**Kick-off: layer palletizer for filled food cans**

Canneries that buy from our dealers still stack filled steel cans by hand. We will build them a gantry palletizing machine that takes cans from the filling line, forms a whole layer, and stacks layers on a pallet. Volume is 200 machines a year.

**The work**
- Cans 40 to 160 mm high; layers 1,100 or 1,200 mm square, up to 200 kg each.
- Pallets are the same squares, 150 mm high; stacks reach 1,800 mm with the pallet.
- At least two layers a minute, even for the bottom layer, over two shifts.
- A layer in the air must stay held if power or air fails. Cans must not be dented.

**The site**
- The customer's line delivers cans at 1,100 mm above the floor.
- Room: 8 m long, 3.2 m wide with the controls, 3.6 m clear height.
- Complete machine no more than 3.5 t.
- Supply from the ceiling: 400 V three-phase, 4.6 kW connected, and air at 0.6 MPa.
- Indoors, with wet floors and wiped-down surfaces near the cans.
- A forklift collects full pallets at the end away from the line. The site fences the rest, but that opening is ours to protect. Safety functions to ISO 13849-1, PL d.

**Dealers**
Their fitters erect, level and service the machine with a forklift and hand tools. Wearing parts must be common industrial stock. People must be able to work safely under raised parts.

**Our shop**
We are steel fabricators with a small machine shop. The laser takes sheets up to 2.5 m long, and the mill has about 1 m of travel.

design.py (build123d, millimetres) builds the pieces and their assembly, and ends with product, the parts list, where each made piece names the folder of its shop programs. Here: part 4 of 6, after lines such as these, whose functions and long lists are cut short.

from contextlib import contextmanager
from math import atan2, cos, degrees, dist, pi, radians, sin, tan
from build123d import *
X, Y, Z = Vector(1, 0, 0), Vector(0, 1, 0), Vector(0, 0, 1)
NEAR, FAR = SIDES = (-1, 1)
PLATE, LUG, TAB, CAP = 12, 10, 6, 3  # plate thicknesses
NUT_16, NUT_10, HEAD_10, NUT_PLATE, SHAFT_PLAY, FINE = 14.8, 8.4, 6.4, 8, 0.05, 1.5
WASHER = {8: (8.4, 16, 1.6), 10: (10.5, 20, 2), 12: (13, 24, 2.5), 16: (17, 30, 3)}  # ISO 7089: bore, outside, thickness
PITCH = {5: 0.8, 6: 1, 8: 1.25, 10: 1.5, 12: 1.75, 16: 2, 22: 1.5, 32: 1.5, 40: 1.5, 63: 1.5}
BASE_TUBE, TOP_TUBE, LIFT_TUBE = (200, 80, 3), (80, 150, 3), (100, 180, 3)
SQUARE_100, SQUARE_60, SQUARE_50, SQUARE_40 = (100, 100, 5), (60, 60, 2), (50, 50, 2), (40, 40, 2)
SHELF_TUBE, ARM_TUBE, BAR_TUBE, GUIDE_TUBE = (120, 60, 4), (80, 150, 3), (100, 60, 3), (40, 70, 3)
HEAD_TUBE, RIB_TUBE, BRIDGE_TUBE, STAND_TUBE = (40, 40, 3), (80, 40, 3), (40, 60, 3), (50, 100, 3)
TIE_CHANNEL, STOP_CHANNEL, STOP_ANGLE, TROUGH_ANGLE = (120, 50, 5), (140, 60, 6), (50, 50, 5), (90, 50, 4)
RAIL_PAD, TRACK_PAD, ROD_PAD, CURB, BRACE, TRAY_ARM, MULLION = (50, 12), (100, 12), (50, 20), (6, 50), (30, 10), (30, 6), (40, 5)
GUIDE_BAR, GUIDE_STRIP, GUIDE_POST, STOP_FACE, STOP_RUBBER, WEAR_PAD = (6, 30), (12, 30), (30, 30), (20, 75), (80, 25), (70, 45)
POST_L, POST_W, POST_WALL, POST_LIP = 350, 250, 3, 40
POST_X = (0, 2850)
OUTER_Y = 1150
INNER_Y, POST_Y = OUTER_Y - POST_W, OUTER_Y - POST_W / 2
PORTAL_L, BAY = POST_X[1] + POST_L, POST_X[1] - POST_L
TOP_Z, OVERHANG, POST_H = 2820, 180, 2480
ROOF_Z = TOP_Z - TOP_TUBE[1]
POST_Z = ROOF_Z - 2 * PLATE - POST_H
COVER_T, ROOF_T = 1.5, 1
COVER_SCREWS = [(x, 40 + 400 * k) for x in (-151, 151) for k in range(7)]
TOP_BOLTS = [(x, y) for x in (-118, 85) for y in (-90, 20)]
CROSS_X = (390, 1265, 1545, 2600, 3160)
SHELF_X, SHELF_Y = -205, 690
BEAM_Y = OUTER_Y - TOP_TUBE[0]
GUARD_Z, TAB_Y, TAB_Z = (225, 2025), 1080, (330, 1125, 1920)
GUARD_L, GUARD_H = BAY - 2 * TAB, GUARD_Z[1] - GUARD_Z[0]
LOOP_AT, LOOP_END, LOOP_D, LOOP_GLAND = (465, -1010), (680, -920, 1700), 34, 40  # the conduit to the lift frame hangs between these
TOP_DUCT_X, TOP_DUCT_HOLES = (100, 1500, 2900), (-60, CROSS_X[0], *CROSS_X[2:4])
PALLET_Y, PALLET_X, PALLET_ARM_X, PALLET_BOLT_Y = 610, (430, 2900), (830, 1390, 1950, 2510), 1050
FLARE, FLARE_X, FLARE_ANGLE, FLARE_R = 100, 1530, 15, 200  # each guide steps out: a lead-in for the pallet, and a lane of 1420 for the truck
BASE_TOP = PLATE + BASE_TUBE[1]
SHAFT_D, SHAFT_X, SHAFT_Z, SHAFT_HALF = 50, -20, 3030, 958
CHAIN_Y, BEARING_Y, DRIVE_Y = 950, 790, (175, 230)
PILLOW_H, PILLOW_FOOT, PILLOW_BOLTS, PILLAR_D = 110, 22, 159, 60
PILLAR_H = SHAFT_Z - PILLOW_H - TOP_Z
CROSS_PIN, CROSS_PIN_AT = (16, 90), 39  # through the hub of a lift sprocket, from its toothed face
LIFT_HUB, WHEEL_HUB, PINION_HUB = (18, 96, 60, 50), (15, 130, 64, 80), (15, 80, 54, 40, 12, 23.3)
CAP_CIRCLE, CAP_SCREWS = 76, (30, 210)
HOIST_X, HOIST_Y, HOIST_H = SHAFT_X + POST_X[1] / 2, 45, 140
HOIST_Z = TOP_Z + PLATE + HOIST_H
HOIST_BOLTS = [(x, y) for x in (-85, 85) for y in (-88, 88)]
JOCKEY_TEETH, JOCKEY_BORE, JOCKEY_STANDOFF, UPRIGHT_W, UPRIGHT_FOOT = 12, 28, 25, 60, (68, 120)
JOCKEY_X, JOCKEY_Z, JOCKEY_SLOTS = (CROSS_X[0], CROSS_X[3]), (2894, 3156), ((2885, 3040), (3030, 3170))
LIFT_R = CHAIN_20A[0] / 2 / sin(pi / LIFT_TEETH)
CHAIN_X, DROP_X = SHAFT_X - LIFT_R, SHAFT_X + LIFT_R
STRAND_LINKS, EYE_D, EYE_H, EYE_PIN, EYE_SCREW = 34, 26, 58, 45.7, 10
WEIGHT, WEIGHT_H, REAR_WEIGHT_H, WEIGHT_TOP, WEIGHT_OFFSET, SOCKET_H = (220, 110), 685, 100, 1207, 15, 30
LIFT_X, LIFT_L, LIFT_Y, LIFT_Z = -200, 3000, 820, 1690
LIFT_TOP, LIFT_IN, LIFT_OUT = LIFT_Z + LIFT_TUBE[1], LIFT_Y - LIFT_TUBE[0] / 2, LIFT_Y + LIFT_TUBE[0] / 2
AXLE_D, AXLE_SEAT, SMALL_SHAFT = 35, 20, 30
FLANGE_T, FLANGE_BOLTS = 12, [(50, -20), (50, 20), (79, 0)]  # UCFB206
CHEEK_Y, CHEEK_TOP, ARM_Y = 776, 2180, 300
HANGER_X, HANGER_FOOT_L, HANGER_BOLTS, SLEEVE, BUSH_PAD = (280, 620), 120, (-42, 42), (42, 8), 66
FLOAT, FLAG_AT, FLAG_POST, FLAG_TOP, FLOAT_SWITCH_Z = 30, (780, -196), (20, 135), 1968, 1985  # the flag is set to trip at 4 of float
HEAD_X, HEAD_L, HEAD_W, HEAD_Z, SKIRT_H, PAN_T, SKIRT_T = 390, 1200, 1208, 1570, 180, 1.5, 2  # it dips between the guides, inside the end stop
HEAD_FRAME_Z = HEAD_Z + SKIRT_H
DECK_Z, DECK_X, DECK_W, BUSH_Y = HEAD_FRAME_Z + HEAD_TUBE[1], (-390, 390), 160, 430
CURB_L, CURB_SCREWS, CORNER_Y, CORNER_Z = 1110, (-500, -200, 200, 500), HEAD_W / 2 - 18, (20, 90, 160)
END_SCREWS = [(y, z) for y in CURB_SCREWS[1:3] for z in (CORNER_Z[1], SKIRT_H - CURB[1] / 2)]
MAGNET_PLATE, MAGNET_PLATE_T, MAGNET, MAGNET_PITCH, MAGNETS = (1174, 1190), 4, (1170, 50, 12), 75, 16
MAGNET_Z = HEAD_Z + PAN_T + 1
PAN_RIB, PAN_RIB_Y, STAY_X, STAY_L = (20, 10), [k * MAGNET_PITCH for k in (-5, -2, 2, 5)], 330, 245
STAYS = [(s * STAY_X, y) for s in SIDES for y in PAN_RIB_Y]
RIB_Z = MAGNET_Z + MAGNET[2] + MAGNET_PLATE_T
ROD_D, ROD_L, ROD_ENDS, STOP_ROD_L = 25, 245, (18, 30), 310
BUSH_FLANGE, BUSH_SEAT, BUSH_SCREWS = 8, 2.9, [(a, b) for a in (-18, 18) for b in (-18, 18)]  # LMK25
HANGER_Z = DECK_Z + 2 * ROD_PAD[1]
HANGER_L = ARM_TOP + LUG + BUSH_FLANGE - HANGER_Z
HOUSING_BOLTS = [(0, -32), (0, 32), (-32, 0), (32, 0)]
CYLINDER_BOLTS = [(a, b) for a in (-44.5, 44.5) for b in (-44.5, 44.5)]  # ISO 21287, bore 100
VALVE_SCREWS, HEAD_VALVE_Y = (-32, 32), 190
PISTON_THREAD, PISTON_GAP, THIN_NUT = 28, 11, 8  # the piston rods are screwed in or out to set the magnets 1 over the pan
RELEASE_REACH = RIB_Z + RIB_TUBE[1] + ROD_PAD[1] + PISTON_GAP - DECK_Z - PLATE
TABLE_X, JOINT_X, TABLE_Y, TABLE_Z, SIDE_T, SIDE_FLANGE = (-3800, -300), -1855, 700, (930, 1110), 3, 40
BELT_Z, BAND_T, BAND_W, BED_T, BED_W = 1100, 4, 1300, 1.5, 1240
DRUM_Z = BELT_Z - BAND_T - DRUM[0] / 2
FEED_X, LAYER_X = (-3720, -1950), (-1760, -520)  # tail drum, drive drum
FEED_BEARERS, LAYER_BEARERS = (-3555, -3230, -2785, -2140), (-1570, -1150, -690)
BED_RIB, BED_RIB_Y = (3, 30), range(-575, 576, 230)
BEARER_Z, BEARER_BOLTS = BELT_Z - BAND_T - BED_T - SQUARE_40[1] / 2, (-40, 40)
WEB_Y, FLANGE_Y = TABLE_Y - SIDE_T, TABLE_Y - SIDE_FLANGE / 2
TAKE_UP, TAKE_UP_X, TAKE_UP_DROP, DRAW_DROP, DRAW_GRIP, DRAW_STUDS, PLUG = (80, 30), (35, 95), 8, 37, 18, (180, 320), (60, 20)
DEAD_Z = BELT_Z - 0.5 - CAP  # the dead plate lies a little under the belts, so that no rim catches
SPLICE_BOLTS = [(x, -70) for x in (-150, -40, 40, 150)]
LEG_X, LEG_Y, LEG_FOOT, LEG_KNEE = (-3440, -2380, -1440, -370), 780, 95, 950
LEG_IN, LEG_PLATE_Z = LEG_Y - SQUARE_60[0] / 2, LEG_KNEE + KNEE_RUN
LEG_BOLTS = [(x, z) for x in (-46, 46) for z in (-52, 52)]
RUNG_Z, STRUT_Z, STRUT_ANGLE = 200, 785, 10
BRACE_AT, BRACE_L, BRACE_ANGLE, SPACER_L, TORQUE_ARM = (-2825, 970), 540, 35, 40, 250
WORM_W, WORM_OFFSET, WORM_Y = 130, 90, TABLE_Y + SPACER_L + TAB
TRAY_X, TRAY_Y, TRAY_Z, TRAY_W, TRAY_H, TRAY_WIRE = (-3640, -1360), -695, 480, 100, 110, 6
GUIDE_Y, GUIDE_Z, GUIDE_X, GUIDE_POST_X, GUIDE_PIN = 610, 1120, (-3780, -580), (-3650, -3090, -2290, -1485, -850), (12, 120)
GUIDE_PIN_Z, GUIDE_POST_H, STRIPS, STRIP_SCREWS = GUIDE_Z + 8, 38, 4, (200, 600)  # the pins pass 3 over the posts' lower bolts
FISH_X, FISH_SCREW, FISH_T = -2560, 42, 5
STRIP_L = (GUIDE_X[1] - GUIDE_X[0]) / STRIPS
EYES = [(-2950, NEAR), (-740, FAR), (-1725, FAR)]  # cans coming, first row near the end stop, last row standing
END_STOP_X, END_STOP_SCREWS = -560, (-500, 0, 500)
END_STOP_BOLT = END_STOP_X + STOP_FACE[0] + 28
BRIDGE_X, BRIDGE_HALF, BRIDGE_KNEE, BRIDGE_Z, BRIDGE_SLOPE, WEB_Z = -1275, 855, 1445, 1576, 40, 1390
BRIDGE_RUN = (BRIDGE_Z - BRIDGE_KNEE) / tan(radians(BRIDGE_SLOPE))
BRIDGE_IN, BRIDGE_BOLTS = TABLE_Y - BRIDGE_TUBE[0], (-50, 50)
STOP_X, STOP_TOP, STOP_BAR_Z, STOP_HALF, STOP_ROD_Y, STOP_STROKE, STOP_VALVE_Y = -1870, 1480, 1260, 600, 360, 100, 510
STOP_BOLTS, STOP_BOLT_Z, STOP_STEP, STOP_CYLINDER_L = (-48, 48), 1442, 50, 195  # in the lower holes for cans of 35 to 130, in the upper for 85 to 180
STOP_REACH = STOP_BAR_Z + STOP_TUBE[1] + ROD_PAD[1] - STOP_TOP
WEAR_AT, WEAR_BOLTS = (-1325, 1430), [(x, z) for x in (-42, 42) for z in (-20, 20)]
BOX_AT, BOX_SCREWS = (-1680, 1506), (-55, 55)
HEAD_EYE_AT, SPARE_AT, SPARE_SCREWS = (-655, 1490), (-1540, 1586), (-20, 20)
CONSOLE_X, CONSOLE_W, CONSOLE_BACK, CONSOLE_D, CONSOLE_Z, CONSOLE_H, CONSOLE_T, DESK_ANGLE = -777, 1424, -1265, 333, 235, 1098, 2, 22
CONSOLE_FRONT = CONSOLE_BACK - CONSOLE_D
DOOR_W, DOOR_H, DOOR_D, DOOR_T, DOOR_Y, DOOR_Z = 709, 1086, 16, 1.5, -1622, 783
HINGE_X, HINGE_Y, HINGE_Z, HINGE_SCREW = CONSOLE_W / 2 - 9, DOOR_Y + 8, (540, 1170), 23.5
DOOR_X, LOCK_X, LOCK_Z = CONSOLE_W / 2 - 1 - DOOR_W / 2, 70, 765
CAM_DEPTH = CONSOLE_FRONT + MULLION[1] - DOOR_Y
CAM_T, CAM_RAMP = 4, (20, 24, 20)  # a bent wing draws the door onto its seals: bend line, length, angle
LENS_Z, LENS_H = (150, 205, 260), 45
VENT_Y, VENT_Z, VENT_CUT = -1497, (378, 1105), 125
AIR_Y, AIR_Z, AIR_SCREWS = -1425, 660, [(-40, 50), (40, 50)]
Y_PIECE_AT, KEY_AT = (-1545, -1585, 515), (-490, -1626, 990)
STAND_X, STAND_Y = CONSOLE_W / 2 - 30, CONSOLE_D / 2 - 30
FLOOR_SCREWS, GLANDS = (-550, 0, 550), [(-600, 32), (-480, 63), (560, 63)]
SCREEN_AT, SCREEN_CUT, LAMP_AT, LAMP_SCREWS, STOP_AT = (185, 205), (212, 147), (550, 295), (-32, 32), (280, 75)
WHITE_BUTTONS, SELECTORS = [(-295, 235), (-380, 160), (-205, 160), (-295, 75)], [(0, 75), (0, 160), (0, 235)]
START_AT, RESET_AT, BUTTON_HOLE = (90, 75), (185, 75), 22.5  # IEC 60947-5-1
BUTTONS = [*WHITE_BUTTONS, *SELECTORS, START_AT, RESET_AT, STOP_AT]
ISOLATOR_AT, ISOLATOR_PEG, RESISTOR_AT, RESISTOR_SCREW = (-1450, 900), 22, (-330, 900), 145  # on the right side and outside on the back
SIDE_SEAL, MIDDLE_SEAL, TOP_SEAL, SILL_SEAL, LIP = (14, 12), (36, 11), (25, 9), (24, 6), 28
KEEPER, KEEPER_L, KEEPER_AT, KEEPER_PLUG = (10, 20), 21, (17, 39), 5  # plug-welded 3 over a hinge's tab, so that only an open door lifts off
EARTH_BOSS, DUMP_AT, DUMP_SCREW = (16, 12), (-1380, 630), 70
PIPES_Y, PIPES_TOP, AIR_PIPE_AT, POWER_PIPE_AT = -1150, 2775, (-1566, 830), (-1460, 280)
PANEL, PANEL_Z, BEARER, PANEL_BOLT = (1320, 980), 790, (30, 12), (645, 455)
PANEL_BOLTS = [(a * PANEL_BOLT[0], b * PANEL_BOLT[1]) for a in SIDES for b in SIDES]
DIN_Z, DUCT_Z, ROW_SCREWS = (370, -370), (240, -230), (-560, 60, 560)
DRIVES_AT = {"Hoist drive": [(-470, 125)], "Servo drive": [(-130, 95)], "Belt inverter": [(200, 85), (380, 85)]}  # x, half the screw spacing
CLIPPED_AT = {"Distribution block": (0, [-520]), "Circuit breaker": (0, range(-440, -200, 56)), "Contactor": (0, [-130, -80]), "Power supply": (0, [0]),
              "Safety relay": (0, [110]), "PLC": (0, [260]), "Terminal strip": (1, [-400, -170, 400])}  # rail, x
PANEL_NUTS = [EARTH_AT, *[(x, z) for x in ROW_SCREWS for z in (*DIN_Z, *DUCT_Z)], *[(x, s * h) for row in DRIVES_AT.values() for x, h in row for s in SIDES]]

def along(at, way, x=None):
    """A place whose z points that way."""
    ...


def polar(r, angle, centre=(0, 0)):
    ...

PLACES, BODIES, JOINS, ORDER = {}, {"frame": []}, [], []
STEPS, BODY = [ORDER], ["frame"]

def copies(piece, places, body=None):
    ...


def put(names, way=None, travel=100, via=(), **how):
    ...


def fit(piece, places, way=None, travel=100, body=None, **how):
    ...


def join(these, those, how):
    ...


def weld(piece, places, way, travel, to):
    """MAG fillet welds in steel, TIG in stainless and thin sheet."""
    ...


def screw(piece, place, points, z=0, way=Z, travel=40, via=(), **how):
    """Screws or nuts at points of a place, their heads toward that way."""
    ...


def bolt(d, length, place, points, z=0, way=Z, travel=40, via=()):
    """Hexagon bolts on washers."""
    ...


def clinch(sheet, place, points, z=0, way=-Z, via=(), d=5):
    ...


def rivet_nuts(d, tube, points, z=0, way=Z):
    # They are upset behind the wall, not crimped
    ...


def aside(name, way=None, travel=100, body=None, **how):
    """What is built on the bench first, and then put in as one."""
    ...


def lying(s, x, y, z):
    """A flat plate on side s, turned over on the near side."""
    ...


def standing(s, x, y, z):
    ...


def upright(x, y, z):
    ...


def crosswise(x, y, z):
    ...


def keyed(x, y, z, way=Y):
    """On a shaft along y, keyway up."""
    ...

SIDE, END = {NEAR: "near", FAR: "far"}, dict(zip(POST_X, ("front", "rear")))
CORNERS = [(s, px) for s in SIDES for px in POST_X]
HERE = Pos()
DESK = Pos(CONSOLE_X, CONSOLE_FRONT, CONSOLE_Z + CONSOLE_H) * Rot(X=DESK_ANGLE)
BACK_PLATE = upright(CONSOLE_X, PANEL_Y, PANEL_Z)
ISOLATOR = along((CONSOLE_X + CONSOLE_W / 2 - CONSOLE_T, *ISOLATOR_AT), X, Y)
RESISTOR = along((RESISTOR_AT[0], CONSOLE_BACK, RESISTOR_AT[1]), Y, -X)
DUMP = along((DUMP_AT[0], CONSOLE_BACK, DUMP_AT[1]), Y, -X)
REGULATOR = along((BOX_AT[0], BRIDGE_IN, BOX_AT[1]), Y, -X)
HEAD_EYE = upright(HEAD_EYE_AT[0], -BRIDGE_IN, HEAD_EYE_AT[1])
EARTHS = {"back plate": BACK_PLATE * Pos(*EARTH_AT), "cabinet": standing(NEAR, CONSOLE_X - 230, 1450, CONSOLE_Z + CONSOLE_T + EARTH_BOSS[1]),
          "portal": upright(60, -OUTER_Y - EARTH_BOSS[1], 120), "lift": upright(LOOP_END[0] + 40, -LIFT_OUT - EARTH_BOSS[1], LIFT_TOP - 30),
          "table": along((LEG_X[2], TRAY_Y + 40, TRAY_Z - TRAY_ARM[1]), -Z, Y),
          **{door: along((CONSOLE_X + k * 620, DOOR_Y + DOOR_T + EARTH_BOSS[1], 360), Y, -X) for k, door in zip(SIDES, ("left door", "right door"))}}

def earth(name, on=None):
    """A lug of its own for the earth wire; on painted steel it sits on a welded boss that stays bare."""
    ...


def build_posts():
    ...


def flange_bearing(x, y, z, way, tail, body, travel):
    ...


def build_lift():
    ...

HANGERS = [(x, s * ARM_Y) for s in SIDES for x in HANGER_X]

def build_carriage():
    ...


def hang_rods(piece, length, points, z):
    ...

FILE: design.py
def build_head():
    z, rib_z = HEAD_FRAME_Z + HEAD_TUBE[1] / 2, RIB_Z + RIB_TUBE[1] / 2
    a, b = (HEAD_L - HEAD_TUBE[0]) / 2, (HEAD_W - HEAD_TUBE[0]) / 2
    with aside("head", -X, 1400, "head"):
        ends = fit("Head end tube", along((HEAD_X - a, -b, z), -X, Y))
        sides = weld("Head side tube", [along((HEAD_X - a, s * b, z), s * Y, X) for s in SIDES], Z, 60, ends)
        ends = ends + weld("Head end tube", along((HEAD_X + a, -b, z), X, Y), Z, 60, sides)
        spars = weld("Head spar", [Pos(HEAD_X - a + HEAD_TUBE[0] / 2, s * ARM_Y, z) for s in SIDES], Z, 60, ends)
        for k, s in enumerate(SIDES):
            end = HEAD_X + s * (HEAD_L / 2 - PAN_T - CURB[0] / 2)
            curb = weld("Head curb", crosswise(end, 0, HEAD_FRAME_Z - CURB[1] / 2), -Z, 80, [ends[k]])
            weld("Curb tab", [along((end, y, HEAD_Z + CORNER_Z[1]), Y, Z) for y in CURB_SCREWS[1:3]], -Z, 80, curb)
            weld("Head curb", Pos(HEAD_X, s * (HEAD_W / 2 - SKIRT_T - CURB[0] / 2), HEAD_FRAME_Z - CURB[1] / 2), -Z, 80, [sides[k]])
            weld("Hanger pad", [Pos(x, s * ARM_Y, DECK_Z + ROD_PAD[1] / 2) for x in HANGER_X], Z, 60, [spars[k]])
        decks = [Pos(HEAD_X + x, 0, DECK_Z) for x in DECK_X]
        plates = weld("Head deck", [decks[0], decks[1] * Rot(Z=180)], Z, 60, spars + sides)
        weld("Float target", Pos(*FLAG_AT, DECK_Z + PLATE), Z, 60, plates[1:])
        for k, at in enumerate(HANGERS, 1):
            with aside(f"hanger foot {k}", Z, 60):
                weld("Hanger sleeve", Pos(*at, HANGER_Z), Z, 40, fit("Hanger foot", Pos(*at, HANGER_Z - ROD_PAD[1] / 2)))
            bolt(10, 40, Pos(*at, HANGER_Z), [(x, 0) for x in HANGER_BOLTS], travel=60)
        with aside("float flag", Z, 40):
            fit("Hex bolt M10x45", Pos(*FLAG_AT, FLAG_TOP - HEAD_10))
            fit("Nut M10", Pos(*FLAG_AT, DECK_Z + PLATE + FLAG_POST[1]), -Z, 50)
        for deck in decks:
            fit("Linear bushing", guides := [deck * Pos(0, s * BUSH_Y, PLATE) for s in SIDES], Z, 150)
            fit("Guide housing", guides, Z, 150)
            screw("Cap screw M8x25", deck, [(u, s * BUSH_Y + v) for s in SIDES for u, v in HOUSING_BOLTS], way=-Z)
            put(copies("Release cylinder", deck * Pos(Z=PLATE)) + copies("Release piston", deck * Pos(Z=PLATE), "magnet"), Z, 300)
            screw("Cap screw M10x25", deck, CYLINDER_BOLTS, way=-Z)
            screw("Piston nut", deck, [(0, 0)], PLATE + RELEASE_REACH - PISTON_GAP + THIN_NUT, -Z, body="magnet")
        valve(decks[0] * Pos(0, HEAD_VALVE_Y, PLATE), "Solenoid valve", "Valve coil")
        with aside("magnet", -Z, 100, "magnet"):
            plate = fit("Magnet plate", Pos(HEAD_X, 0, RIB_Z - MAGNET_PLATE_T))
            ribs = weld("Magnet rib", [crosswise(HEAD_X + x, 20 - MAGNET_PLATE[1] / 2, rib_z) for x in DECK_X], Z, 60, plate)
            weld("Magnet stringer", [Pos(HEAD_X + DECK_X[0] + RIB_TUBE[0] / 2, y, rib_z) for y in (-BUSH_Y, 0, BUSH_Y)], Z, 60, plate + ribs)
            for x, rib in zip(DECK_X, ribs):
                for y in (-BUSH_Y, 0, BUSH_Y):
                    weld("Rod pad" if y else "Piston pad", crosswise(HEAD_X + x, y, RIB_Z + RIB_TUBE[1] + ROD_PAD[1] / 2), Z, 60, [rib])
            join(fit("Magnet bar", [Pos(HEAD_X, (k - (MAGNETS - 1) / 2) * MAGNET_PITCH, MAGNET_Z) for k in range(MAGNETS)], -Z, 40), plate, "glue")
        BODY.append("magnet")
        hang_rods("Guide rod", ROD_L, [(HEAD_X + x, s * BUSH_Y) for x in DECK_X for s in SIDES], RIB_Z + RIB_TUBE[1] + ROD_PAD[1])
        BODY.pop()
        pan_at = Pos(HEAD_X, 0, HEAD_Z)
        with aside("pan", -Z, 220):
            pan = fit("Stripper pan", pan_at)
            weld("Pan rib", [pan_at * Pos(0, y, PAN_T + PAN_RIB[1] / 2) for y in PAN_RIB_Y], Z, 220, pan)
            for s in SIDES:
                with aside(f"{SIDE[s]} skirt", Z, 220):
                    skirt = join(fit("Side skirt", standing(s, HEAD_X, HEAD_W / 2, HEAD_Z)), pan, "weld")
                    for k in SIDES:
                        clinch(skirt, pan_at, [(k * (HEAD_L / 2 - PAN_T - SKIRT_T), s * CORNER_Y, h) for h in CORNER_Z], way=-k * X)
            screw(f"Stud M10x{STAY_L}", pan_at, STAYS, PAN_T + 1 + STAY_L, travel=220)
            screw("Nut M10", pan_at, STAYS, DECK_Z - HEAD_Z - NUT_10, travel=50)
        screw("Nut M10", pan_at, STAYS, DECK_Z + PLATE - HEAD_Z)
        for s in SIDES:
            top = SKIRT_H - CURB[1] / 2
            screw("Button screw M5x10", pan_at, [*[(s * HEAD_L / 2, y, h) for y, h in END_SCREWS], *[(s * HEAD_L / 2, k * CORNER_Y, h) for k in SIDES for h in CORNER_Z]], way=s * X)
            screw("Button screw M5x10", pan_at, [(x, s * HEAD_W / 2, top) for x in CURB_SCREWS], way=s * Y)
    BODY.append("head")
    hang_rods("Hanger rod", HANGER_L, HANGERS, HANGER_Z)
    BODY.pop()


def valve(at, block, coil):
    put(copies(block, at) + copies(coil, at), Z, 220)
    screw("Button screw M5x10", at, [(k, 0) for k in VALVE_SCREWS], 4)

def build_top():
    z, shelf_z, web_z, gusset_y = TOP_Z - TOP_TUBE[1] / 2, TOP_Z - PLATE - SHELF_TUBE[1] / 2, (ROOF_Z + TOP_Z - PLATE) / 2, SHELF_Y + 60
    pillars = [(px + SHAFT_X + k * PILLOW_BOLTS / 2, y) for px in POST_X for y in (-BEARING_Y, 0, BEARING_Y) for k in SIDES]
    with aside("top frame", Z, 200):
        beams = {NEAR: fit("Top beam", Pos(0, -BEAM_Y - TOP_TUBE[0] / 2, z))}
        cross = weld("Cross beam", [crosswise(x, 0, z) for x in CROSS_X], Y, 50, beams[NEAR])
        beams[FAR] = weld("Top beam", Pos(0, BEAM_Y + TOP_TUBE[0] / 2, z), Y, 50, cross)
        for s, beam in beams.items():
            for x, way in ((CAP - OVERHANG, -X), (PORTAL_L - CAP, X)):
                weld("Top beam cap", along((x, s * (BEAM_Y + TOP_TUBE[0] / 2), z), way, Y), way, 60, beam)
            shelf = weld("Corner shelf", lying(s, 0, BEARING_Y, TOP_Z - PLATE / 2), Z, 50, beam + cross[:1])
            gusset = weld("Shelf gusset", upright(0, s * gusset_y, ROOF_Z), -Z, 200, shelf + cross[:1])
            web = weld("Shelf web", along((PLATE / 2, s * (BEAM_Y + gusset_y + PLATE / 2) / 2, web_z), X, Y), -Z, 200, shelf + gusset + beam)
            join(weld("Top pad", [lying(s, px + POST_L / 2, POST_Y, ROOF_Z - PLATE / 2) for px in POST_X], -Z, 50, beam)[:1], web, "weld")
        middle = weld("Middle shelf", Pos(SHAFT_X, 0, shelf_z), Z, 100, weld("Shelf doubler", along((POST_L, 0, z), -X, Y), -X, 60, cross[:1]))
        weld("Shelf cap", along((-OVERHANG, 0, shelf_z), -X, Y), -X, 60, middle)
        weld("Shelf pad", Pos(SHAFT_X, 0, TOP_Z - PLATE), Z, 50, middle)
        for y in (-BEARING_Y, 0, BEARING_Y):
            shelf = weld("Rear shelf", Pos(POST_X[1] + SHAFT_X, y, shelf_z), Z, 100, cross[3:])
            weld("Shelf pad", Pos(POST_X[1] + SHAFT_X, y, TOP_Z - PLATE), Z, 50, shelf)
        weld("Hoist plate", Pos(HOIST_X, HOIST_Y, TOP_Z), Z, 50, cross[1:3])
        for px, x, y, beam in zip(POST_X, JOCKEY_X, DRIVE_Y, cross[::3]):
            at = (x, y + JOCKEY_STANDOFF + PLATE / 2)
            weld(f"{END[px].capitalize()} jockey upright", upright(*at, TOP_Z + LUG), Z, 50, weld("Jockey foot", Pos(*at, TOP_Z), Z, 50, [beam]))
        for sheet, a, b in (("Front roof sheet", 0, 2), ("Roof sheet", 2, 3)):
            weld(sheet, Pos((CROSS_X[a] + CROSS_X[b]) / 2, 0, ROOF_Z - ROOF_T), -Z, 50, beams[NEAR] + beams[FAR])
        weld("Rear roof sheet", Pos(POST_X[1] + SHAFT_X, 0, ROOF_Z - ROOF_T), -Z, 50, cross[3:])
        rivet_nuts(6, beams[NEAR], [(x, -BEAM_Y - TOP_TUBE[0] / 2) for x in TOP_DUCT_X], TOP_Z)
        fit("Loop gland", Pos(*LOOP_AT, ROOF_Z - ROOF_T), -Z)
        fit("Loop gland nut", Pos(*LOOP_AT, ROOF_Z), Z, 200)
        fit("Bearing pillar", [Pos(x, y, TOP_Z) for x, y in pillars], Z, 50)
        bolt(16, 40, HERE, [(x, y, TOP_Z - PLATE - (0 if y and x < POST_L else SHELF_TUBE[2])) for x, y in pillars], way=-Z, travel=200)
    for s, px in CORNERS:
        bolt(12, 30, HERE, [(px + POST_L / 2 + x, s * (POST_Y + y)) for x, y in TOP_BOLTS], ROOF_Z - 2 * PLATE, -Z, via=[s * 400 * Y])
    for px, drive_y in zip(POST_X, DRIVE_Y):
        x, shaft = px + SHAFT_X, f"{END[px]} shaft"
        with aside(shaft, Z, 200, shaft):
            bar = fit("Hoist shaft", keyed(x, 0, SHAFT_Z))
            clamp = join(fit("Clamping set", hub := keyed(x, drive_y - WHEEL_HUB[0] / 2, SHAFT_Z), Y, SHAFT_HALF), bar, "clamp")
            join(clamp, fit("Shaft sprocket", hub, Y, SHAFT_HALF), "clamp")
            for y, way, side in ((0, -Y, -Y), (-BEARING_Y, Y, -Y), (BEARING_Y, -Y, Y)):
                at = keyed(x, y, SHAFT_Z, way)
                put(copies("Pillow block", at, "frame") + copies("Pillow block ring", at), side, SHAFT_HALF + 60 - abs(y))
                screw("Set screw M8x10", at, [(35, 0)], 26, X, 120)
            for s in SIDES:
                fit("Shaft spacer", keyed(x, s * (BEARING_Y + 19), SHAFT_Z, s * Y), s * Y, 200)
                wheel = fit("Lift sprocket", at := keyed(x, s * (CHAIN_Y + LIFT_HUB[0] / 2), SHAFT_Z, -s * Y), s * Y)
                join(screw("Cross pin", at, [(0, 0)], CROSS_PIN_AT, X, 200), wheel + bar, "press")
                fit("Shaft end cap", at := keyed(x, s * (CHAIN_Y + LIFT_HUB[0] / 2), SHAFT_Z, s * Y), s * Y)
                bolt(12, 30, at, [(0, 0)], LUG)
                screw("Cap screw M8x20", at, [polar(CAP_CIRCLE / 2, a) for a in CAP_SCREWS], LUG)
    bolt(16, 45, HERE, pillars, TOP_Z + PILLAR_H + PILLOW_FOOT, travel=60)
    with aside("hoist drive", Z, 400, "hoist output"):
        put(copies("Hoist gearmotor", foot := Pos(HOIST_X, HOIST_Y, TOP_Z + PLATE), "frame") + copies("Hoist output shaft", keyed(HOIST_X, HOIST_Y, HOIST_Z)))
        for y in DRIVE_Y:
            fit("Motor sprocket", at := keyed(HOIST_X, y + PINION_HUB[0] / 2, HOIST_Z, -Y), Y, 150)
            screw("Set screw M8x16", at, [(39, 0)], PINION_HUB[2] - 15, X, 150)
    bolt(12, 40, foot, HOIST_BOLTS, 24, travel=50)
    for px, x, y, z, way in zip(POST_X, JOCKEY_X, DRIVE_Y, JOCKEY_Z, (-Y, Y)):
        at = keyed(x, y, z)
        put(copies("Jockey bearing", at) + copies("Jockey sprocket", at, f"{END[px]} jockey"), Z, 300)
        screw("Hex bolt M16x90", at, [(0, 0)], -JOCKEY_STANDOFF, -Z, 100)
        screw("Washer M16", at, [(0, 0)], JOCKEY_STANDOFF + PLATE)
        screw("Lock nut M16", at, [(0, 0)], JOCKEY_STANDOFF + PLATE + WASHER[16][2])
        put(copies(f"{END[px].capitalize()} drive chain", keyed(HOIST_X, y, HOIST_Z, way)), in_place="threaded")
    chains = put(copies("Lift chain", [keyed(px + CHAIN_X, s * CHAIN_Y, SHAFT_Z) for s, px in CORNERS], "lift"), in_place="threaded")
    for chain, anchor in zip(chains, [n for n in BODIES["lift"] if n.startswith("Chain anchor")]):
        join([chain], [anchor], "linked")  # by the pin of a connecting link, and so is its other end to the counterweight's anchor


def build_guards():
    for s, px in CORNERS:
        fit("Post cover", at := along((px + POST_L / 2, s * OUTER_Y, POST_Z), s * Y, -s * X), s * Y)
        screw("Button screw M6x10", at, COVER_SCREWS, COVER_T)
    fit("Post duct", along((0, -TAB_Y - 20, POST_Z + 40), -X, Z), -X, 300)
    screw("Button screw M6x10", HERE, [(-2, -TAB_Y, z) for z in TAB_Z], way=-X, travel=60)
    fit("Top duct", Pos(-OVERHANG, -BEAM_Y - TOP_TUBE[0] / 2, TOP_Z), -Y, 200)
    screw("Button screw M6x16", HERE, [(x, -BEAM_Y - TOP_TUBE[0] / 2) for x in TOP_DUCT_X], TOP_Z + 2, travel=100)
    w, middle, height = SQUARE_40[0], PORTAL_L / 2, sum(GUARD_Z) / 2
    left, right, low, high = middle - (GUARD_L - w) / 2, middle + (GUARD_L - w) / 2, GUARD_Z[0] + w / 2, GUARD_Z[1] - w / 2
    for s in SIDES:
        guide_y = PALLET_Y + GUIDE_TUBE[0] / 2
        arms = [(x, s * (guide_y + FLARE * (x > FLARE_X))) for x in PALLET_ARM_X]
        with aside(f"{SIDE[s]} pallet guide", Z, 100, via=[-s * 300 * Y, 3000 * X]):
            guide = fit(f"{SIDE[s].capitalize()} pallet guide", lying(s, PALLET_X[0], guide_y, BASE_TOP - GUIDE_TUBE[1] / 2))
            weld("Pallet stop", along((PALLET_X[0] + GUIDE_TUBE[0] / 2, s * PALLET_Y, BASE_TOP - GUIDE_TUBE[1] / 2), Z, -s * Y), -s * Y, 40, guide)
            rivet_nuts(8, guide, arms, BASE_TOP)
            for at in arms:
                fit("Short guide arm" if at[0] > FLARE_X else "Pallet guide arm", along((*at, BASE_TOP), Z, s * Y), Z, 40)
            bolt(8, 25, HERE, arms, BASE_TOP + TAB)
        bolt(8, 25, HERE, [(x, s * PALLET_BOLT_Y) for x in PALLET_ARM_X], BASE_TOP + TAB, via=[s * 300 * Y])
        y = s * (OUTER_Y - w / 2)
        with aside(f"{SIDE[s]} guard", s * Y, 200):
            rails = fit("Guard rail", along((left, y, low), -Z, X))
            stiles = weld("Guard stile", [along((left, y, low), -X, Z), along((right, y, low), X, Z)], Y, 60, rails)
            rails = rails + weld("Guard rail", Pos(left, y, high), Y, 60, stiles)
            mullion = weld("Guard mullion", along((middle, y, low + w / 2), s * Y, Z), Y, 60, rails)
            for x, stile, face, way in ((left, stiles[:1], POST_L, X), (middle, stiles[1:], POST_X[1], -X)):
                weld("Guard transom", Pos(x + w / 2, y, height), s * Y, 60, stile + mullion)
                weld("Guard tab", [along((face, s * TAB_Y, z), way, s * Y) for z in TAB_Z], -way, 30, stile)
            weld("Guard mesh", along((middle, s * OUTER_Y, height), s * Y, X), s * Y, 100, rails + stiles)
        for face, way in ((POST_L + TAB, X), (POST_X[1] - TAB, -X)):
            screw("Hex bolt M6x16", HERE, [(face, s * TAB_Y, z) for z in TAB_Z], way=way, travel=50, via=[80 * Z, -s * 195 * Y, 3000 * X])


def levelling_foot(x, y):
    with aside(f"foot {len(PLACES.get('Levelling foot', [])) + 1}", -Z, 60):
        put(copies("Levelling foot", Pos(x, y)) + copies("Levelling spindle", Pos(x, y)))
        screw("Nut M16", HERE, [(x, y)], LEG_FOOT - NUT_16, travel=70)


BELTS = [("feed", FEED_X, FEED_BEARERS), ("layer", LAYER_X, LAYER_BEARERS)]
DRUMS = [(f"{belt} {kind}", x, tail) for belt, drums, _ in BELTS for kind, x, tail in zip(("tail", "drum"), drums, (X, -X))]


def under_side(s):
    """The way out of a side channel."""
    return [-s * 35 * Y, -250 * Z, s * 400 * Y]


def table_sides(s):
    for (belt, _, _), (body, x, tail), half in zip(BELTS, DRUMS[::3], SIDES):
        with aside(f"{SIDE[s]} {belt} side", s * Y, 220):
            side = fit(f"{SIDE[s].capitalize()} {belt} side", Pos(Y=s * TABLE_Y))
            weld("Take-up end", along((TABLE_X[half > 0] + half * NUT_PLATE / 2, 0, DRUM_Z), s * X, s * Y), half * X, 30, side)
            for nut in (END_STOP_BOLT, *[eye + k for eye, where in EYES if where == s for k in VALVE_SCREWS]):
                if half * (nut - JOINT_X) > 0:
                    clinch(side, HERE, [(nut, s * FLANGE_Y)], TABLE_Z[1] - SIDE_T, d=6)
            at = flange_bearing(x, s * TABLE_Y, DRUM_Z, s * Y, tail, body, 100)
            fit("Take-up plate", along((x, s * (WEB_Y - TAKE_UP[1] / 2), DRUM_Z - TAKE_UP_DROP), tail.X * Y, tail), -s * Y)
            screw("Cap screw M8x25", at, FLANGE_BOLTS, FLANGE_T)
    screw("Hex bolt M8x12", HERE, [(JOINT_X + x, s * TABLE_Y, DRUM_Z + z) for x, z in SPLICE_BOLTS], way=s * Y)
    for body, x, tail in DRUMS[1:3]:
        screw("Cap screw M8x25", flange_bearing(x, s * TABLE_Y, DRUM_Z, s * Y, tail, body, 100), FLANGE_BOLTS, FLANGE_T)


def belt_drum(body, x, tail, way, travel):
    with aside(body, way, travel, body):
        shell = fit("Drum shell", keyed(x, 0, DRUM_Z))
        for s in SIDES:
            with aside(f"{body}, {SIDE[s]} end", s * Y, 200):
                journal = fit("Drum drive journal" if tail == -X and s == NEAR else "Drum journal", at := keyed(x, 0, DRUM_Z, s * Y))
                hub = join(weld("Drum hub", at, -s * Y, 100, journal), journal, "press")
            join(hub, shell, "weld")


def build_table():
    web = WEB_Y - NUT_PLATE
    with aside("table", -X, 300):
        tube = fit("Joint tube", crosswise(JOINT_X, -web, DEAD_Z - SQUARE_50[1] / 2))
        for s in SIDES:
            weld("Splice plate", upright(JOINT_X, s * (web + NUT_PLATE / 2), DRUM_Z), s * Y, 30, tube)
        weld("Dead plate", Pos(JOINT_X, 0, DEAD_Z), Z, 30, tube)
        weld("Leg plug", Pos(JOINT_X, 0, LEG_FOOT + PLUG[1] / 2), -Z, 30, weld("Middle leg", along((JOINT_X, 0, LEG_FOOT + PLUG[1]), -X, Z), -Z, 150, tube))
        for drum in DRUMS[1:3]:
            belt_drum(*drum, -Z, 300)
        table_sides(NEAR)
        for belt, drums, bearers in BELTS:
            with aside(f"{belt} bed", Y, 60, via=[300 * Z]):
                bed = fit(f"{belt.capitalize()} bed", at := Pos(sum(drums) / 2, 0, BELT_Z - BAND_T - BED_T))
                ribs = weld(f"{belt.capitalize()} bed rib", [at * Pos(0, y, -BED_RIB[1] / 2) for y in BED_RIB_Y], -Z, 60, bed)
                for x in bearers:
                    bearer = weld("Bed bearer", crosswise(x, -web, BEARER_Z - BED_RIB[1]), -Z, 60, ribs)
                    weld("Bearer end", [upright(x, s * (web + NUT_PLATE / 2), BEARER_Z) for s in SIDES], -Z, 60, bearer)
            screw("Hex bolt M8x12", HERE, [(x + k, -TABLE_Y, BEARER_Z) for x in bearers for k in BEARER_BOLTS], way=-Y)
        for drum in DRUMS[::3]:
            belt_drum(*drum, Y, 1700)
        table_sides(FAR)
        screw("Hex bolt M8x12", HERE, [(x + k, TABLE_Y, BEARER_Z) for x in FEED_BEARERS + LAYER_BEARERS for k in BEARER_BOLTS], way=Y)
        for body, x, _ in DRUMS:
            fit("Set screw M8x10", [Pos(x, s * (TABLE_Y + 32), DRUM_Z + 25) for s in SIDES], Z, 80, body)
        for k, x in enumerate(LEG_X):
            with aside(f"leg frame {k + 1}", -Z, 1100):
                legs = fit("Table leg", along((x, -LEG_Y, LEG_FOOT + PLUG[1]), -Y, Z))
                ties = weld("Leg rung", crosswise(x, -LEG_IN, RUNG_Z), Y, 30, legs) + weld("Leg strut", crosswise(x, -LEG_IN, STRUT_Z) * Rot(Y=STRUT_ANGLE), X, 80, legs)
                legs = legs + weld("Table leg", along((x, LEG_Y, LEG_FOOT + PLUG[1]), Y, Z), Y, 30, ties)
                for s, leg in zip(SIDES, legs):
                    knee = weld("Leg knee", along((x, s * LEG_Y, LEG_KNEE), s * Y + Z, Z - s * Y), X, 120, [leg])
                    weld("Leg plate", upright(x, s * (TABLE_Y + TAB / 2), LEG_PLATE_Z), X, 140, knee)
                    weld("Leg plug", Pos(x, s * LEG_Y, LEG_FOOT + PLUG[1] / 2), -Z, 30, [leg])
                    if k == 1:
                        weld("Leg brace", upright(BRACE_AT[0], s * (LEG_IN - BRACE[1] / 2), BRACE_AT[1]) * Rot(Z=-BRACE_ANGLE), -X, 100, [leg])
                if x < TRAY_X[1]:
                    weld("Tray arm", crosswise(x, -LEG_IN, TRAY_Z - TRAY_ARM[1] / 2), X, 100, legs[:1])
                for s in SIDES:
                    levelling_foot(x, s * LEG_Y)
            for s in SIDES:
                fit("Leg backing plate", upright(x, s * (web + NUT_PLATE / 2), LEG_PLATE_Z), -s * Y, 45, via=[100 * X, -250 * Z, s * 400 * Y])
                screw("Hex bolt M8x20", HERE, [(x + a, s * (TABLE_Y + TAB), LEG_PLATE_Z + b) for a, b in LEG_BOLTS], way=s * Y)
        levelling_foot(JOINT_X, 0)
        for (_, x, tail), end, length in zip(DRUMS[::3], TABLE_X, DRAW_STUDS):
            row = [(0, s * (WEB_Y - TAKE_UP[1] / 2), DRUM_Z - DRAW_DROP) for s in SIDES]
            screw(f"Stud M10x{length}", Pos(X=x + tail.X * (TAKE_UP_X[0] + DRAW_GRIP - length)), row, way=-tail, travel=length)
            for k in range(2):
                screw("Nut M10", Pos(X=end - tail.X * (NUT_PLATE + k * NUT_10)), row, way=-tail, travel=50)
        for s in SIDES:
            spaced_bolt(s, *BRACE_AT, BRACE[1])
            fit("Guide post", [Pos(x, s * FLANGE_Y, TABLE_Z[1]) for x in GUIDE_POST_X], Z)
            screw("Hex bolt M8x12", HERE, [(x, s * FLANGE_Y) for x in GUIDE_POST_X], TABLE_Z[1] - SIDE_T, -Z, 20, under_side(s))
            back = GUIDE_Y + GUIDE_STRIP[0] + GUIDE_BAR[0]
            with aside(f"{SIDE[s]} guide", -s * Y):
                fit("Fishplate", fish := along((FISH_X, s * back, GUIDE_Z), s * Y, X))
                for k, kind in zip(SIDES, ("Infeed guide bar", "Guide bar")):
                    with aside(f"{SIDE[s]} {kind.lower()}", Z, 50):
                        bar = fit(kind, Pos(FISH_X, s * (back - GUIDE_BAR[0] / 2), GUIDE_Z))
                        weld("Guide pin", [along((x, s * back, GUIDE_PIN_Z), s * Y) for x in GUIDE_POST_X if k * (x - FISH_X) > 0], s * Y, 30, bar)
                    screw("Button screw M6x10", fish, [(k * FISH_SCREW, 0)], FISH_T)
                fit("Guide strip", [Pos(GUIDE_X[0] + k * STRIP_L, s * (GUIDE_Y + GUIDE_STRIP[0] / 2), GUIDE_Z) for k in range(STRIPS)], -s * Y, 30)
                screw("Button screw M5x16", HERE, [(GUIDE_X[0] + k * STRIP_L + x, s * back) for k in range(STRIPS) for x in STRIP_SCREWS], GUIDE_Z, s * Y)
            screw("Hex bolt M8x20", HERE, [(x, s * FLANGE_Y) for x in GUIDE_POST_X], GUIDE_PIN_Z + GUIDE_PIN[0] / 2 + 20)
        for (x, s), kind in zip(EYES, ("Photo sensor", "Photo sensor", "Row sensor")):
            fit(kind, at := standing(-s, x, -FLANGE_Y, TABLE_Z[1]), Z)
            screw("Button screw M6x12", at, [(k, 0) for k in VALVE_SCREWS], 4)
        fit("End stop angle", along((END_STOP_X + STOP_FACE[0], 0, TABLE_Z[1]), Z, -Y), Z)
        screw("Button screw M6x12", HERE, [(END_STOP_BOLT, s * FLANGE_Y) for s in SIDES], TABLE_Z[1] + STOP_ANGLE[2])
        fit("End stop face", crosswise(END_STOP_X + STOP_FACE[0] / 2, 0, TABLE_Z[1] + 1 + STOP_FACE[1] / 2), Z)
        bolt(8, 25, HERE, [(END_STOP_X + STOP_FACE[0] + STOP_ANGLE[2], y) for y in END_STOP_SCREWS], TABLE_Z[1] + 30, X)
        build_bridge()
        for belt, drums, _ in BELTS:
            x, body = drums[1], f"{belt} drum"
            fit("Key 8x7x70", keyed(x, -WORM_Y - WORM_W / 2, DRUM_Z + SMALL_SHAFT / 2), Z, 40, body)
            at, motor = keyed(x, -WORM_Y, DRUM_Z, -Y), Pos(x - WORM_OFFSET, -WORM_Y - WORM_W / 2, DRUM_Z - 169)
            put(copies("Worm gearbox", at) + copies("Worm gearbox seal", at) + copies("Worm output shaft", at, body) + copies("Belt motor", motor)
                + copies("Belt motor fan cowl", motor * Pos(Z=-200)), -Y, 200)
            fit("End washer", at * Pos(Z=WORM_W), -Y, 40, body)
            fit("Hex bolt M8x20", at * Pos(Z=WORM_W + TAB), -Y, 40, body)
            spaced_bolt(NEAR, x - TORQUE_ARM, DRUM_Z, TAB)
            put(copies(f"{belt.capitalize()} belt", Pos(sum(drums) / 2, 0, DRUM_Z)), in_place="threaded")
        fit("Wire tray", Pos(TRAY_X[0], TRAY_Y, TRAY_Z), -X, 2500)
        earth("table")
        fit("Tray clip", [Pos(x, TRAY_Y, TRAY_Z + TRAY_WIRE) for x in LEG_X[:3]], Z, 130)
        screw("Button screw M6x16", HERE, [(x, TRAY_Y) for x in LEG_X[:3]], TRAY_Z + TRAY_WIRE + CAP)


def spaced_bolt(s, x, z, t):
    fit("Spacer", at := along((x, s * TABLE_Y, z), s * Y), -Z, 150)
    screw("Hex bolt M10x65", at, [(0, 0)], SPACER_L + t, travel=80)
    screw("Lock nut M10", at, [(0, 0)], -SIDE_T, -Z, 25, under_side(s))


def build_bridge():
    for s in SIDES:
        y = s * FLANGE_Y
        with aside(f"{SIDE[s]} bridge side", Z, 600):
            top = fit("Bridge top", Pos(BRIDGE_X - BRIDGE_HALF + BRIDGE_RUN, y, BRIDGE_Z))
            frame = top
            for k in SIDES:
                x, (run, rise) = BRIDGE_X + k * BRIDGE_HALF, polar(1, BRIDGE_SLOPE)
                haunch = weld("Bridge haunch", along((x, y, BRIDGE_KNEE), (k * rise, 0, run), (-k * run, 0, rise)), Y, 60, top)
                leg = weld("Bridge leg", along((x, y, TABLE_Z[1] + LUG), k * X, Z), Y, 60, haunch)
                weld("Bridge foot", Pos(x, y, TABLE_Z[1]), -Z, 30, leg)
                frame = frame + leg
            weld("Bridge web", upright(BRIDGE_X, s * (BRIDGE_IN - TAB / 2), WEB_Z), -s * Y, 30, frame)
            if s == NEAR:
                weld("Spare mount", at := upright(SPARE_AT[0], -TABLE_Y, SPARE_AT[1]), -Y, 30, top)
                screw("Button screw M6x10", at, [(k, 0) for k in SPARE_SCREWS], PLATE)
            fit("Head wear pad", along((WEAR_AT[0], s * (BRIDGE_IN - TAB - WEAR_PAD[1] / 2), WEAR_AT[1]), s * Y, X), -s * Y, 30)
            screw("Hex bolt M8x25", HERE, [(WEAR_AT[0] + a, s * BRIDGE_IN, WEAR_AT[1] + b) for a, b in WEAR_BOLTS], way=s * Y)
        for k, via in zip(SIDES, (under_side(s), [60 * X, -s * 35 * Y, 400 * X])):
            screw("Hex bolt M8x12", HERE, [(BRIDGE_X + k * BRIDGE_HALF + a, y) for a in BRIDGE_BOLTS], TABLE_Z[1] - SIDE_T, -Z, 20, via)
    box = upright(BOX_AT[0], -BRIDGE_IN, BOX_AT[1])
    put(copies("Button box", box) + copies("Bridge stop button", box * Pos(-32, 0, 65)) + copies("Bridge start button", box * Pos(32, 0, 65)), -Y, 200)
    screw("Button screw M5x16", box, [(k, 0) for k in BOX_SCREWS], -TAB, -Z)
    fit("Stop regulator", REGULATOR, Y)
    screw("Button screw M5x16", REGULATOR, [(k, 0) for k in BOX_SCREWS], -TAB, -Z)
    fit("Head sensor", HEAD_EYE, -Y)
    screw("Button screw M5x10", HEAD_EYE, [(k, 0) for k in BOX_SCREWS], 4)
    top, bar_z = Pos(STOP_X, 0, STOP_TOP), STOP_BAR_Z + BAR_TUBE[1] / 2
    with aside("layer stop", Z, 450):
        beam = fit("Stop beam", along((STOP_X, 0, STOP_TOP), -Z, Y))
        weld("Stop beam end", [upright(STOP_X, s * (BRIDGE_IN - TAB - LUG / 2), STOP_BOLT_Z) for s in SIDES], Z, 100, beam)
        put(copies("Stop cylinder", top) + copies("Stop piston", top, "stop bar"), Z, 200)
        screw("Cap screw M10x25", top, CYLINDER_BOLTS, -STOP_CHANNEL[2], -Z)
        screw("Piston nut", top, [(0, 0)], STOP_REACH + THIN_NUT, -Z, body="stop bar")
        fit("Flanged bushing", [top * Pos(Y=s * STOP_ROD_Y) for s in SIDES], Z, 220)
        screw("Button screw M5x16", top, [(a, s * STOP_ROD_Y + b) for s in SIDES for a, b in BUSH_SCREWS], BUSH_FLANGE)
        valve(top * Pos(Y=STOP_VALVE_Y), "Stop valve", "Stop valve coil")
        with aside("stop bar", -Z, 60, "stop bar"):
            bar = fit("Stop bar", crosswise(STOP_X, -STOP_HALF, bar_z))
            weld("Bar cap", [along((STOP_X, s * STOP_HALF, bar_z), s * Y, X) for s in SIDES], Z, 80, bar)
            for y in (-STOP_ROD_Y, 0, STOP_ROD_Y):
                weld("Rod pad" if y else "Piston pad", crosswise(STOP_X, y, STOP_TOP + STOP_REACH - ROD_PAD[1] / 2), Z, 30, bar)
            join(fit("Stop rubber", crosswise(STOP_X, 0, STOP_BAR_Z - STOP_RUBBER[1] / 2), -Z, 30), bar, "glue")
        fit("Stop rod", [top * Pos(0, s * STOP_ROD_Y, STOP_REACH) for s in SIDES], Z, 380, "stop bar")
    for s in SIDES:
        screw("Hex bolt M10x20", HERE, [(STOP_X + k, s * BRIDGE_IN) for k in STOP_BOLTS], STOP_BOLT_Z, s * Y)


def build_console():
    y, base, left = CONSOLE_FRONT + CONSOLE_D / 2, Pos(CONSOLE_X, CONSOLE_FRONT, CONSOLE_Z), CONSOLE_X - CONSOLE_W / 2
    with aside("console", -Y, 300):
        rail_z = CONSOLE_Z - STAND_TUBE[1] / 2
        stand_legs = lambda s: [along((CONSOLE_X + k * STAND_X, y + s * STAND_Y, TAB), X, Z) for k in SIDES]
        front = weld("Stand leg", stand_legs(NEAR), Y, 80, rail := fit("Stand rail", Pos(CONSOLE_X, y - STAND_Y, rail_z)))
        back = []
        for k, leg, place in zip(SIDES, front, stand_legs(FAR)):
            back += weld("Stand leg", place, Y, 80, weld("Stand end", crosswise(CONSOLE_X + k * STAND_X, y - STAND_Y + SQUARE_60[0] / 2, rail_z), Z, 120, [leg]))
            for s, foot_on in ((NEAR, [leg]), (FAR, back[-1:])):
                weld("Stand foot", along((CONSOLE_X + k * STAND_X, y + s * STAND_Y, 0), Z, k * X), -Z, 30, foot_on)
        for s, tube in zip(SIDES, (rail, weld("Stand rail", Pos(CONSOLE_X, y + STAND_Y, rail_z), Y, 80, back))):
            rivet_nuts(6, tube, [(CONSOLE_X + x, y + s * STAND_Y) for x in FLOOR_SCREWS], CONSOLE_Z)
        with aside("cabinet", Z):
            floor = fit("Console floor", base)
            earth("cabinet", floor)
            shell = weld("Console shell", base, Z, 50, floor)
            clinch(shell, HERE, [(left + CONSOLE_T, AIR_Y + a, AIR_Z + b) for a, b in AIR_SCREWS], way=X, via=[60 * X, -400 * Y])
            clinch(shell, RESISTOR, [(0, s * RESISTOR_SCREW) for s in SIDES], -CONSOLE_T, via=[-400 * Y])
            clinch(shell, DUMP, [(0, s * DUMP_SCREW) for s in SIDES], -CONSOLE_T, via=[-400 * Y])
            weld("Door keeper", [upright(CONSOLE_X + k * (HINGE_X - KEEPER_AT[0]), CONSOLE_FRONT, HINGE_Z[1] + KEEPER_AT[1]) for k in SIDES], -Y, 40, shell)
            with aside("desk", Z, 200):
                clinch(join(fit("Console desk", DESK), shell, "weld"), DESK, [(LAMP_AT[0] + k, LAMP_AT[1]) for k in LAMP_SCREWS])
            weld("Panel bearer", [BACK_PLATE * along((s * PANEL_BOLT[0], 0, -CONSOLE_T - BEARER[1] / 2), Z, Y) for s in SIDES], -Y, 360, shell)
        screw("Button screw M6x16", base, [(x, CONSOLE_D / 2 + s * STAND_Y) for x in FLOOR_SCREWS for s in SIDES if x or s == FAR], CONSOLE_T)
        for (x, _), kind in zip(GLANDS, ("Supply gland", "Conduit gland", "Conduit gland")):
            fit(kind, Pos(CONSOLE_X + x, y, CONSOLE_Z), -Z, 260)
            fit(kind + " nut", Pos(CONSOLE_X + x, y, CONSOLE_Z + CONSOLE_T), Z, 30)
        up = (DESK * Pos(Z)).position - DESK.position
        fit("Legend holder", [DESK * Pos(*q, CONSOLE_T) for q in BUTTONS], up)
        for name, points in (("Push button", WHITE_BUTTONS), ("Selector switch", SELECTORS), ("Start button", [START_AT]), ("Reset button", [RESET_AT]), ("Emergency stop button", [STOP_AT])):
            screw(name, DESK, points, CONSOLE_T + 2, travel=80)
        screw("Panel nut", DESK, BUTTONS, way=-Z, travel=50, via=[-300 * Z, -500 * Y])
        with aside("switchgear", -Y, 360):
            clinch(fit("Back plate", BACK_PLATE * Pos(Z=-CONSOLE_T)), BACK_PLATE, PANEL_NUTS, -CONSOLE_T)
            rails = fit("DIN rail", [BACK_PLATE * Pos(Y=z) for z in DIN_Z], -Y)
            screw("Button screw M5x10", BACK_PLATE, [(x, z) for x in ROW_SCREWS for z in DIN_Z], 1)
            fit("Panel duct", [BACK_PLATE * Pos(-600, z) for z in DUCT_Z], -Y)
            screw("Button screw M5x10", BACK_PLATE, [(x, z) for x in ROW_SCREWS for z in DUCT_Z], 2, travel=80)
            earth("back plate")
            for name, row in DRIVES_AT.items():
                fit(name, [BACK_PLATE * Pos(X=x) for x, _ in row], -Y, 200)
                screw("Button screw M5x10", BACK_PLATE, [(x, s * h) for x, h in row for s in SIDES], 4)
            for name, (row, xs) in CLIPPED_AT.items():
                join(fit(name, [BACK_PLATE * Pos(x, DIN_Z[row], 7.5) for x in xs], -Y, 200), [rails[row]], "clamp")
        screw("Hex bolt M8x12", BACK_PLATE, PANEL_BOLTS)
        at = DESK * Pos(*SCREEN_AT, CONSOLE_T)
        join(put(copies("Touch screen", at) + copies("Touch screen glass", at), up)[:1], ["Console desk-1"], "clamp")
        at = Pos((DESK * Pos(*LAMP_AT, CONSOLE_T)).position)
        put(copies("Tower lamp", at) + [copies(f"{colour} lens", at * Pos(0, -14, z))[0] for colour, z in zip(("Green", "Amber", "Red"), LENS_Z)], Z)
        screw("Button screw M5x10", DESK, [(LAMP_AT[0] + k, LAMP_AT[1]) for k in LAMP_SCREWS], CONSOLE_T + 4, travel=20)
        for name, z in zip(("Filter fan", "Outlet filter"), VENT_Z):
            join(fit(name, along((left, VENT_Y, z), -X, Y), -X, 120), shell, "clamp")
        at = Pos(left - 50, AIR_Y, AIR_Z)
        put(copies("Air unit", at) + copies("Regulator knob", at * Pos(Z=34)) + copies("Air shut-off valve", at * along((0, 50, 0), Y)), -X)
        screw("Button screw M5x10", at, [(46, a, b) for a, b in AIR_SCREWS], way=-X)
        fit("Main isolator", ISOLATOR, -X, 60, via=[-300 * Y])
        fit("Isolator handle", ISOLATOR * Pos(Z=CONSOLE_T), X, 40)
        fit("Braking resistor", RESISTOR, Y)
        screw("Button screw M5x10", RESISTOR, [(0, s * RESISTOR_SCREW) for s in SIDES], 4)
        fit("Dump valve", DUMP, Y)
        screw("Button screw M5x10", DUMP, [(0, s * DUMP_SCREW) for s in SIDES], 4)
        heel = {"at": [CONSOLE_X + MULLION[0] / 2, CONSOLE_FRONT, CONSOLE_Z + CONSOLE_T], "axis": list(Y), "angle": 30}
        mullion = fit("Console mullion", base * Pos(Z=CONSOLE_T), Z, 40, via=[-300 * Y], turn=heel)
        screw("Button screw M6x20", base, [(0, CONSOLE_D / 2 - STAND_Y)], CONSOLE_T + MULLION[1], travel=60, via=[60 * X, -300 * Y])
        screw("Button screw M5x10", base, [(0, -CONSOLE_T)], CONSOLE_H - 16, -Y)
        for name, places, to in (("Side seal", [along((k * (CONSOLE_W - SIDE_SEAL[0]) / 2, 0, (CONSOLE_H - LIP + CONSOLE_T) / 2), -Y, Z) for k in SIDES], shell),
                                 ("Middle seal", [along((0, 0, CONSOLE_H / 2), -Y, Z)], mullion),
                                 ("Top seal", [upright(0, -CONSOLE_T, CONSOLE_H - LIP + TOP_SEAL[0] / 2)], ["Console desk-1"]),
                                 ("Sill seal", [upright(0, -2 * CONSOLE_T, LIP - SILL_SEAL[0] / 2)], floor)):
            join(fit(name, [base * at for at in places], -Y), to, "glue")
        swing = lambda k: {"at": [CONSOLE_X + k * HINGE_X, HINGE_Y, DOOR_Z], "axis": list(k * Z), "angle": 90}
        hinges = {k: [along((CONSOLE_X + k * HINGE_X, HINGE_Y, z), -k * Z, -k * X) for z in HINGE_Z] for k in SIDES}
        for k in SIDES:
            fit("Hinge leaf", hinges[k], -Y)
            screw("Button screw M5x10", HERE, [(CONSOLE_X + k * (HINGE_X - HINGE_SCREW), CONSOLE_FRONT + CONSOLE_T, z) for z in HINGE_Z], way=Y, travel=20, via=[-k * 80 * X, -300 * Y])
        with aside("left door", Z, 30, "left door", via=[-30 * X, -200 * Y], turn=swing(NEAR)):
            door = fit("Left door", along((CONSOLE_X - DOOR_X, DOOR_Y, DOOR_Z), Y, X))
            weld("Hinge knuckle", [Pos(Z=17) * at for at in hinges[NEAR]], Y, 40, door)
            weld("Door tongue", along((CONSOLE_X + 4, DOOR_Y + DOOR_D, DOOR_Z), Y, X), Y, 30, door)
            earth("left door", door)
        with aside("right door", Z, 30, "right door", via=[30 * X, -200 * Y], turn=swing(FAR)):
            door = fit("Right door", along((CONSOLE_X + DOOR_X, DOOR_Y, DOOR_Z), Y, X))
            weld("Hinge knuckle", [Pos(Z=17) * at for at in hinges[FAR]], Y, 40, door)
            earth("right door", door)
            lock = upright(CONSOLE_X + LOCK_X, DOOR_Y, LOCK_Z)
            put(copies("Door lock", lock) + copies("Lock spindle", lock, "lock"), -Y)
            fit("Panel nut", lock * along((0, 0, -DOOR_T), -Z), Y, 40)
            fit("Lock cam", lock * Pos(Z=-CAM_DEPTH - CAM_T), Y, 20, "lock")
            fit("Button screw M5x10", lock * along((0, 0, -CAM_DEPTH - CAM_T), -Z), Y, 20, "lock")
    fit("Power drop pipe", Pos(POWER_PIPE_AT[0], PIPES_Y, POWER_PIPE_AT[1]), Z, 3000)
    pipe = fit("Air drop pipe", at := Pos(AIR_PIPE_AT[0], PIPES_Y, AIR_PIPE_AT[1]), Z, 2400)
    join(fit("Air drop fitting", at, -Z), pipe, "crimp")
    fit("Air Y piece", Pos(*Y_PIECE_AT), -X, body="Y piece")
    fit("Door key", upright(*KEY_AT), -Y, body="key")


for build in (build_posts, build_lift, build_carriage, build_head, build_top, build_guards, build_table, build_console):
    build()


S235, DC01, C45, CRMO, S304 = "mild steel S235", "steel DC01", "steel C45", "alloy steel 42CrMo4", "stainless steel 304"
ALU, POM, SHAFTING, BEARING_STEEL = "aluminium 6061-T6", "acetal (POM)", "hardened shaft steel", "bearing steel 100Cr6"
WHITE, YELLOW, GREY, BLACK = "#dfe3e6 paint", "#e2ae06 paint", "#b4b8ac paint", "#151615 paint"
STAINLESS, BLACKENED, CHAIN, DUCT = "stainless steel", "blackened steel", "#2a2627 paint", "#9c9c9a plastic"
GREY_FOAM = "#8d9088 plastic"
GREEN, GREEN_BELT, RED, BEIGE, GEAR, DARK_GEAR = "#0c7a3a plastic", "#74b696 plastic", "#c8282a plastic", "#aaa284 plastic", "#d5d6d2 plastic", "#3d434b plastic"
HOIST = "helical-bevel geared motor 400 V 2.2 kW 1450 rpm, gearbox 50:1, 680 N m, spring brake 30 N m, absolute encoder"
TRANSFER = "servo motor 400 V 750 W 3000 rpm with absolute encoder, on a right-angle hollow-shaft reducer 25:1"
BELT_DRIVE = "worm geared motor size 90, gearbox 60:1, 400 V 0.75 kW 1400 rpm, with encoder, torque arm and a reducing bush to bore 30"
RELEASER = "air cylinder ISO 21287, bore 100, stroke 38, 6 bar, long rod, with reed switches"
STOPPER = "low-friction air cylinder, bore 100, stroke 100, 0.1 to 7 bar, ISO 21287 mounting, with reed switches and flow restrictors"
PILLOW, FLANGE_UNIT = "pillow block ball bearing UCPH210, sealed", "flange bracket ball bearing UCFB206, sealed"
LIFT_GUIDE, TRANSFER_GUIDE = "profile rail HGR30 x 2200 with two blocks HGH30CA", "profile rail HGR30 x 3000 with three blocks HGH30CA"

JOCKEY = "idler sprocket 16B-1, 12 teeth, on a sealed ball bearing with a long inner ring, bore 16"
STOP_VALVE = "direct-acting solenoid valve 3/2 24 V 8 W, 0 to 7 bar, spring return, on a base with a vent port"
IDLER, FOOT, LOCK = "flanged idler pulley 78 on two ball bearings 6204-2RS", "bolt-down levelling foot 88, M16", "quarter-turn cabinet lock"
VALVE, STATION = "solenoid valve 5/2 24 V 3 W, spring return", "control station 24 V with emergency stop and start button"
SCREEN, LAMP = "touch screen 9 inch 24 V 8 W with its mounting clip set", "tower lamp 24 V 5 W, three colours, folding foot"
AIR_UNIT = "air filter, back-flow regulator and oiler G1/2 with gauge and shut-off valve"


def made(folder, material, finish, **more):
    return {"folder": folder, "material": material, "finish": finish, **more}


def bought(name, finish, material, grams, **more):
    return {"bought": name, "finish": finish, "material": material, "grams": grams, **more}


def female(d, at, way, depth, pitch=None):
    return {"male": False, "d": d, "pitch": pitch or PITCH[d], "from": list(at), "to": list(Vector(at) + way * depth)}


def male(d, at, way, length, pitch=None):
    return {**female(d, at, way, length, pitch), "male": True}


def every(*pieces):
    return [f"{piece}-{k + 1}" for piece in pieces for k in range(len(PLACES[piece]))]


def joint(name, kind, on, moves, at, axis, **more):
    return {"name": name, "type": kind, "on": on, "moves": moves, "at": list(at), "axis": list(axis), **more}


# Cables and air tubes
# They are tied to the frames every 300; the ties are left undrawn

SHEATH, SLEEVING, AIR_TUBE, EARTH_WIRE, CORE, SIGNAL = "black rubber", "#6f706d plastic", "#1546c8 plastic", "#9ab82a plastic", "#4a3222 plastic", "#27408b plastic"
SUPPLY_TUBE = "#c9c9c0 plastic"
GLAND_Y, TRAY_FLOOR, UNDER_TABLE = CONSOLE_FRONT + CONSOLE_D / 2, TRAY_Z + 28, TABLE_Z[0] - 18
TABLE_TERMINALS, PORTAL_TERMINALS = range(-485, -300, 18), range(308, 500, 13)
POST_DUCT, TOP_DUCT, BEAM_DUCT = (-21, -TAB_Y - 25), (-BEAM_Y - TOP_TUBE[0] / 2, TOP_Z + 40), (-LIFT_OUT - 16, LIFT_Z + LIFT_TUBE[1] / 2 + 12)


def cable(d, finish, *points):
    """A name among the points says which body carries those that follow."""
    body, through = "frame", []
    for q in points:
        if isinstance(q, str):
            body = q
        else:
            through.append([body, list(q[:3]), *map(list, q[3:])])
    return {"d": d, "finish": finish, "through": through}


def lane(points, k, r=10):
    """The k-th of the places round the middle line of a bundle."""
    line, last, side, out = [Vector(*q[:3]) for q in points if not isinstance(q, str)], -Z, X, []
    for q in points:
        if not isinstance(q, str):
            i = sum(not isinstance(o, str) for o in out)
            way = (q[3] if q[3:] else line[min(i + 1, len(line) - 1)] - line[max(i - 1, 0)]).normalized()
            side -= (last + way) * side.dot(way) / max(1 + last.dot(way), 0.01)
            last, (u, v) = way, polar(r, 137.5 * k)
            q = (*(line[i] + side * u + way.cross(side) * v), *q[3:])
        out.append(q)
    return out


def on(place, x, y, z, way):
    return (*(place * Pos(x, y, z)).position, (place * Pos(way)).position - place.position)


def coil(x, y, z, r, turns, step, shrink=0):
    """Spare cable wound on itself, from its +x side upward."""
    ways = (Z, -X, -Z, X)
    return [(a, y + step * k / 4, b, ways[k % 4]) for k in range(4 * turns + 1) for a, b in [polar(r - shrink * k / 4, 90 * k, (x, z))]]


def to_earth(name):
    return on(EARTHS[name], 0, -24, 3.5, Y)


def from_terminals(x, gland, bundle, k):
    return [on(BACK_PLATE, x, DIN_Z[1] - 30, 25, -Y), *lane([(CONSOLE_X + GLANDS[gland][0], GLAND_Y, CONSOLE_Z + 14, -Z), *bundle], k)]


def chain_over_sprocket(s, px):
    y, centre, r = s * CHAIN_Y, (px + SHAFT_X, SHAFT_Z), LIFT_R + 10
    wrap = [(polar(r, a, centre)[0], y, polar(r, a, centre)[1], (sin(radians(a)), 0, -cos(radians(a)))) for a in range(150, -1, -30)]
    return cable(30, CHAIN, "lift", (px + CHAIN_X - 10, y, SHAFT_Z, Z), "frame", *wrap, (px + DROP_X, y, TOP_Z, -Z),
                 f"{SIDE[s]} {END[px]} weight", (px + DROP_X, y, WEIGHT_TOP + 2 * NUT_16 + EYE_H, -Z))
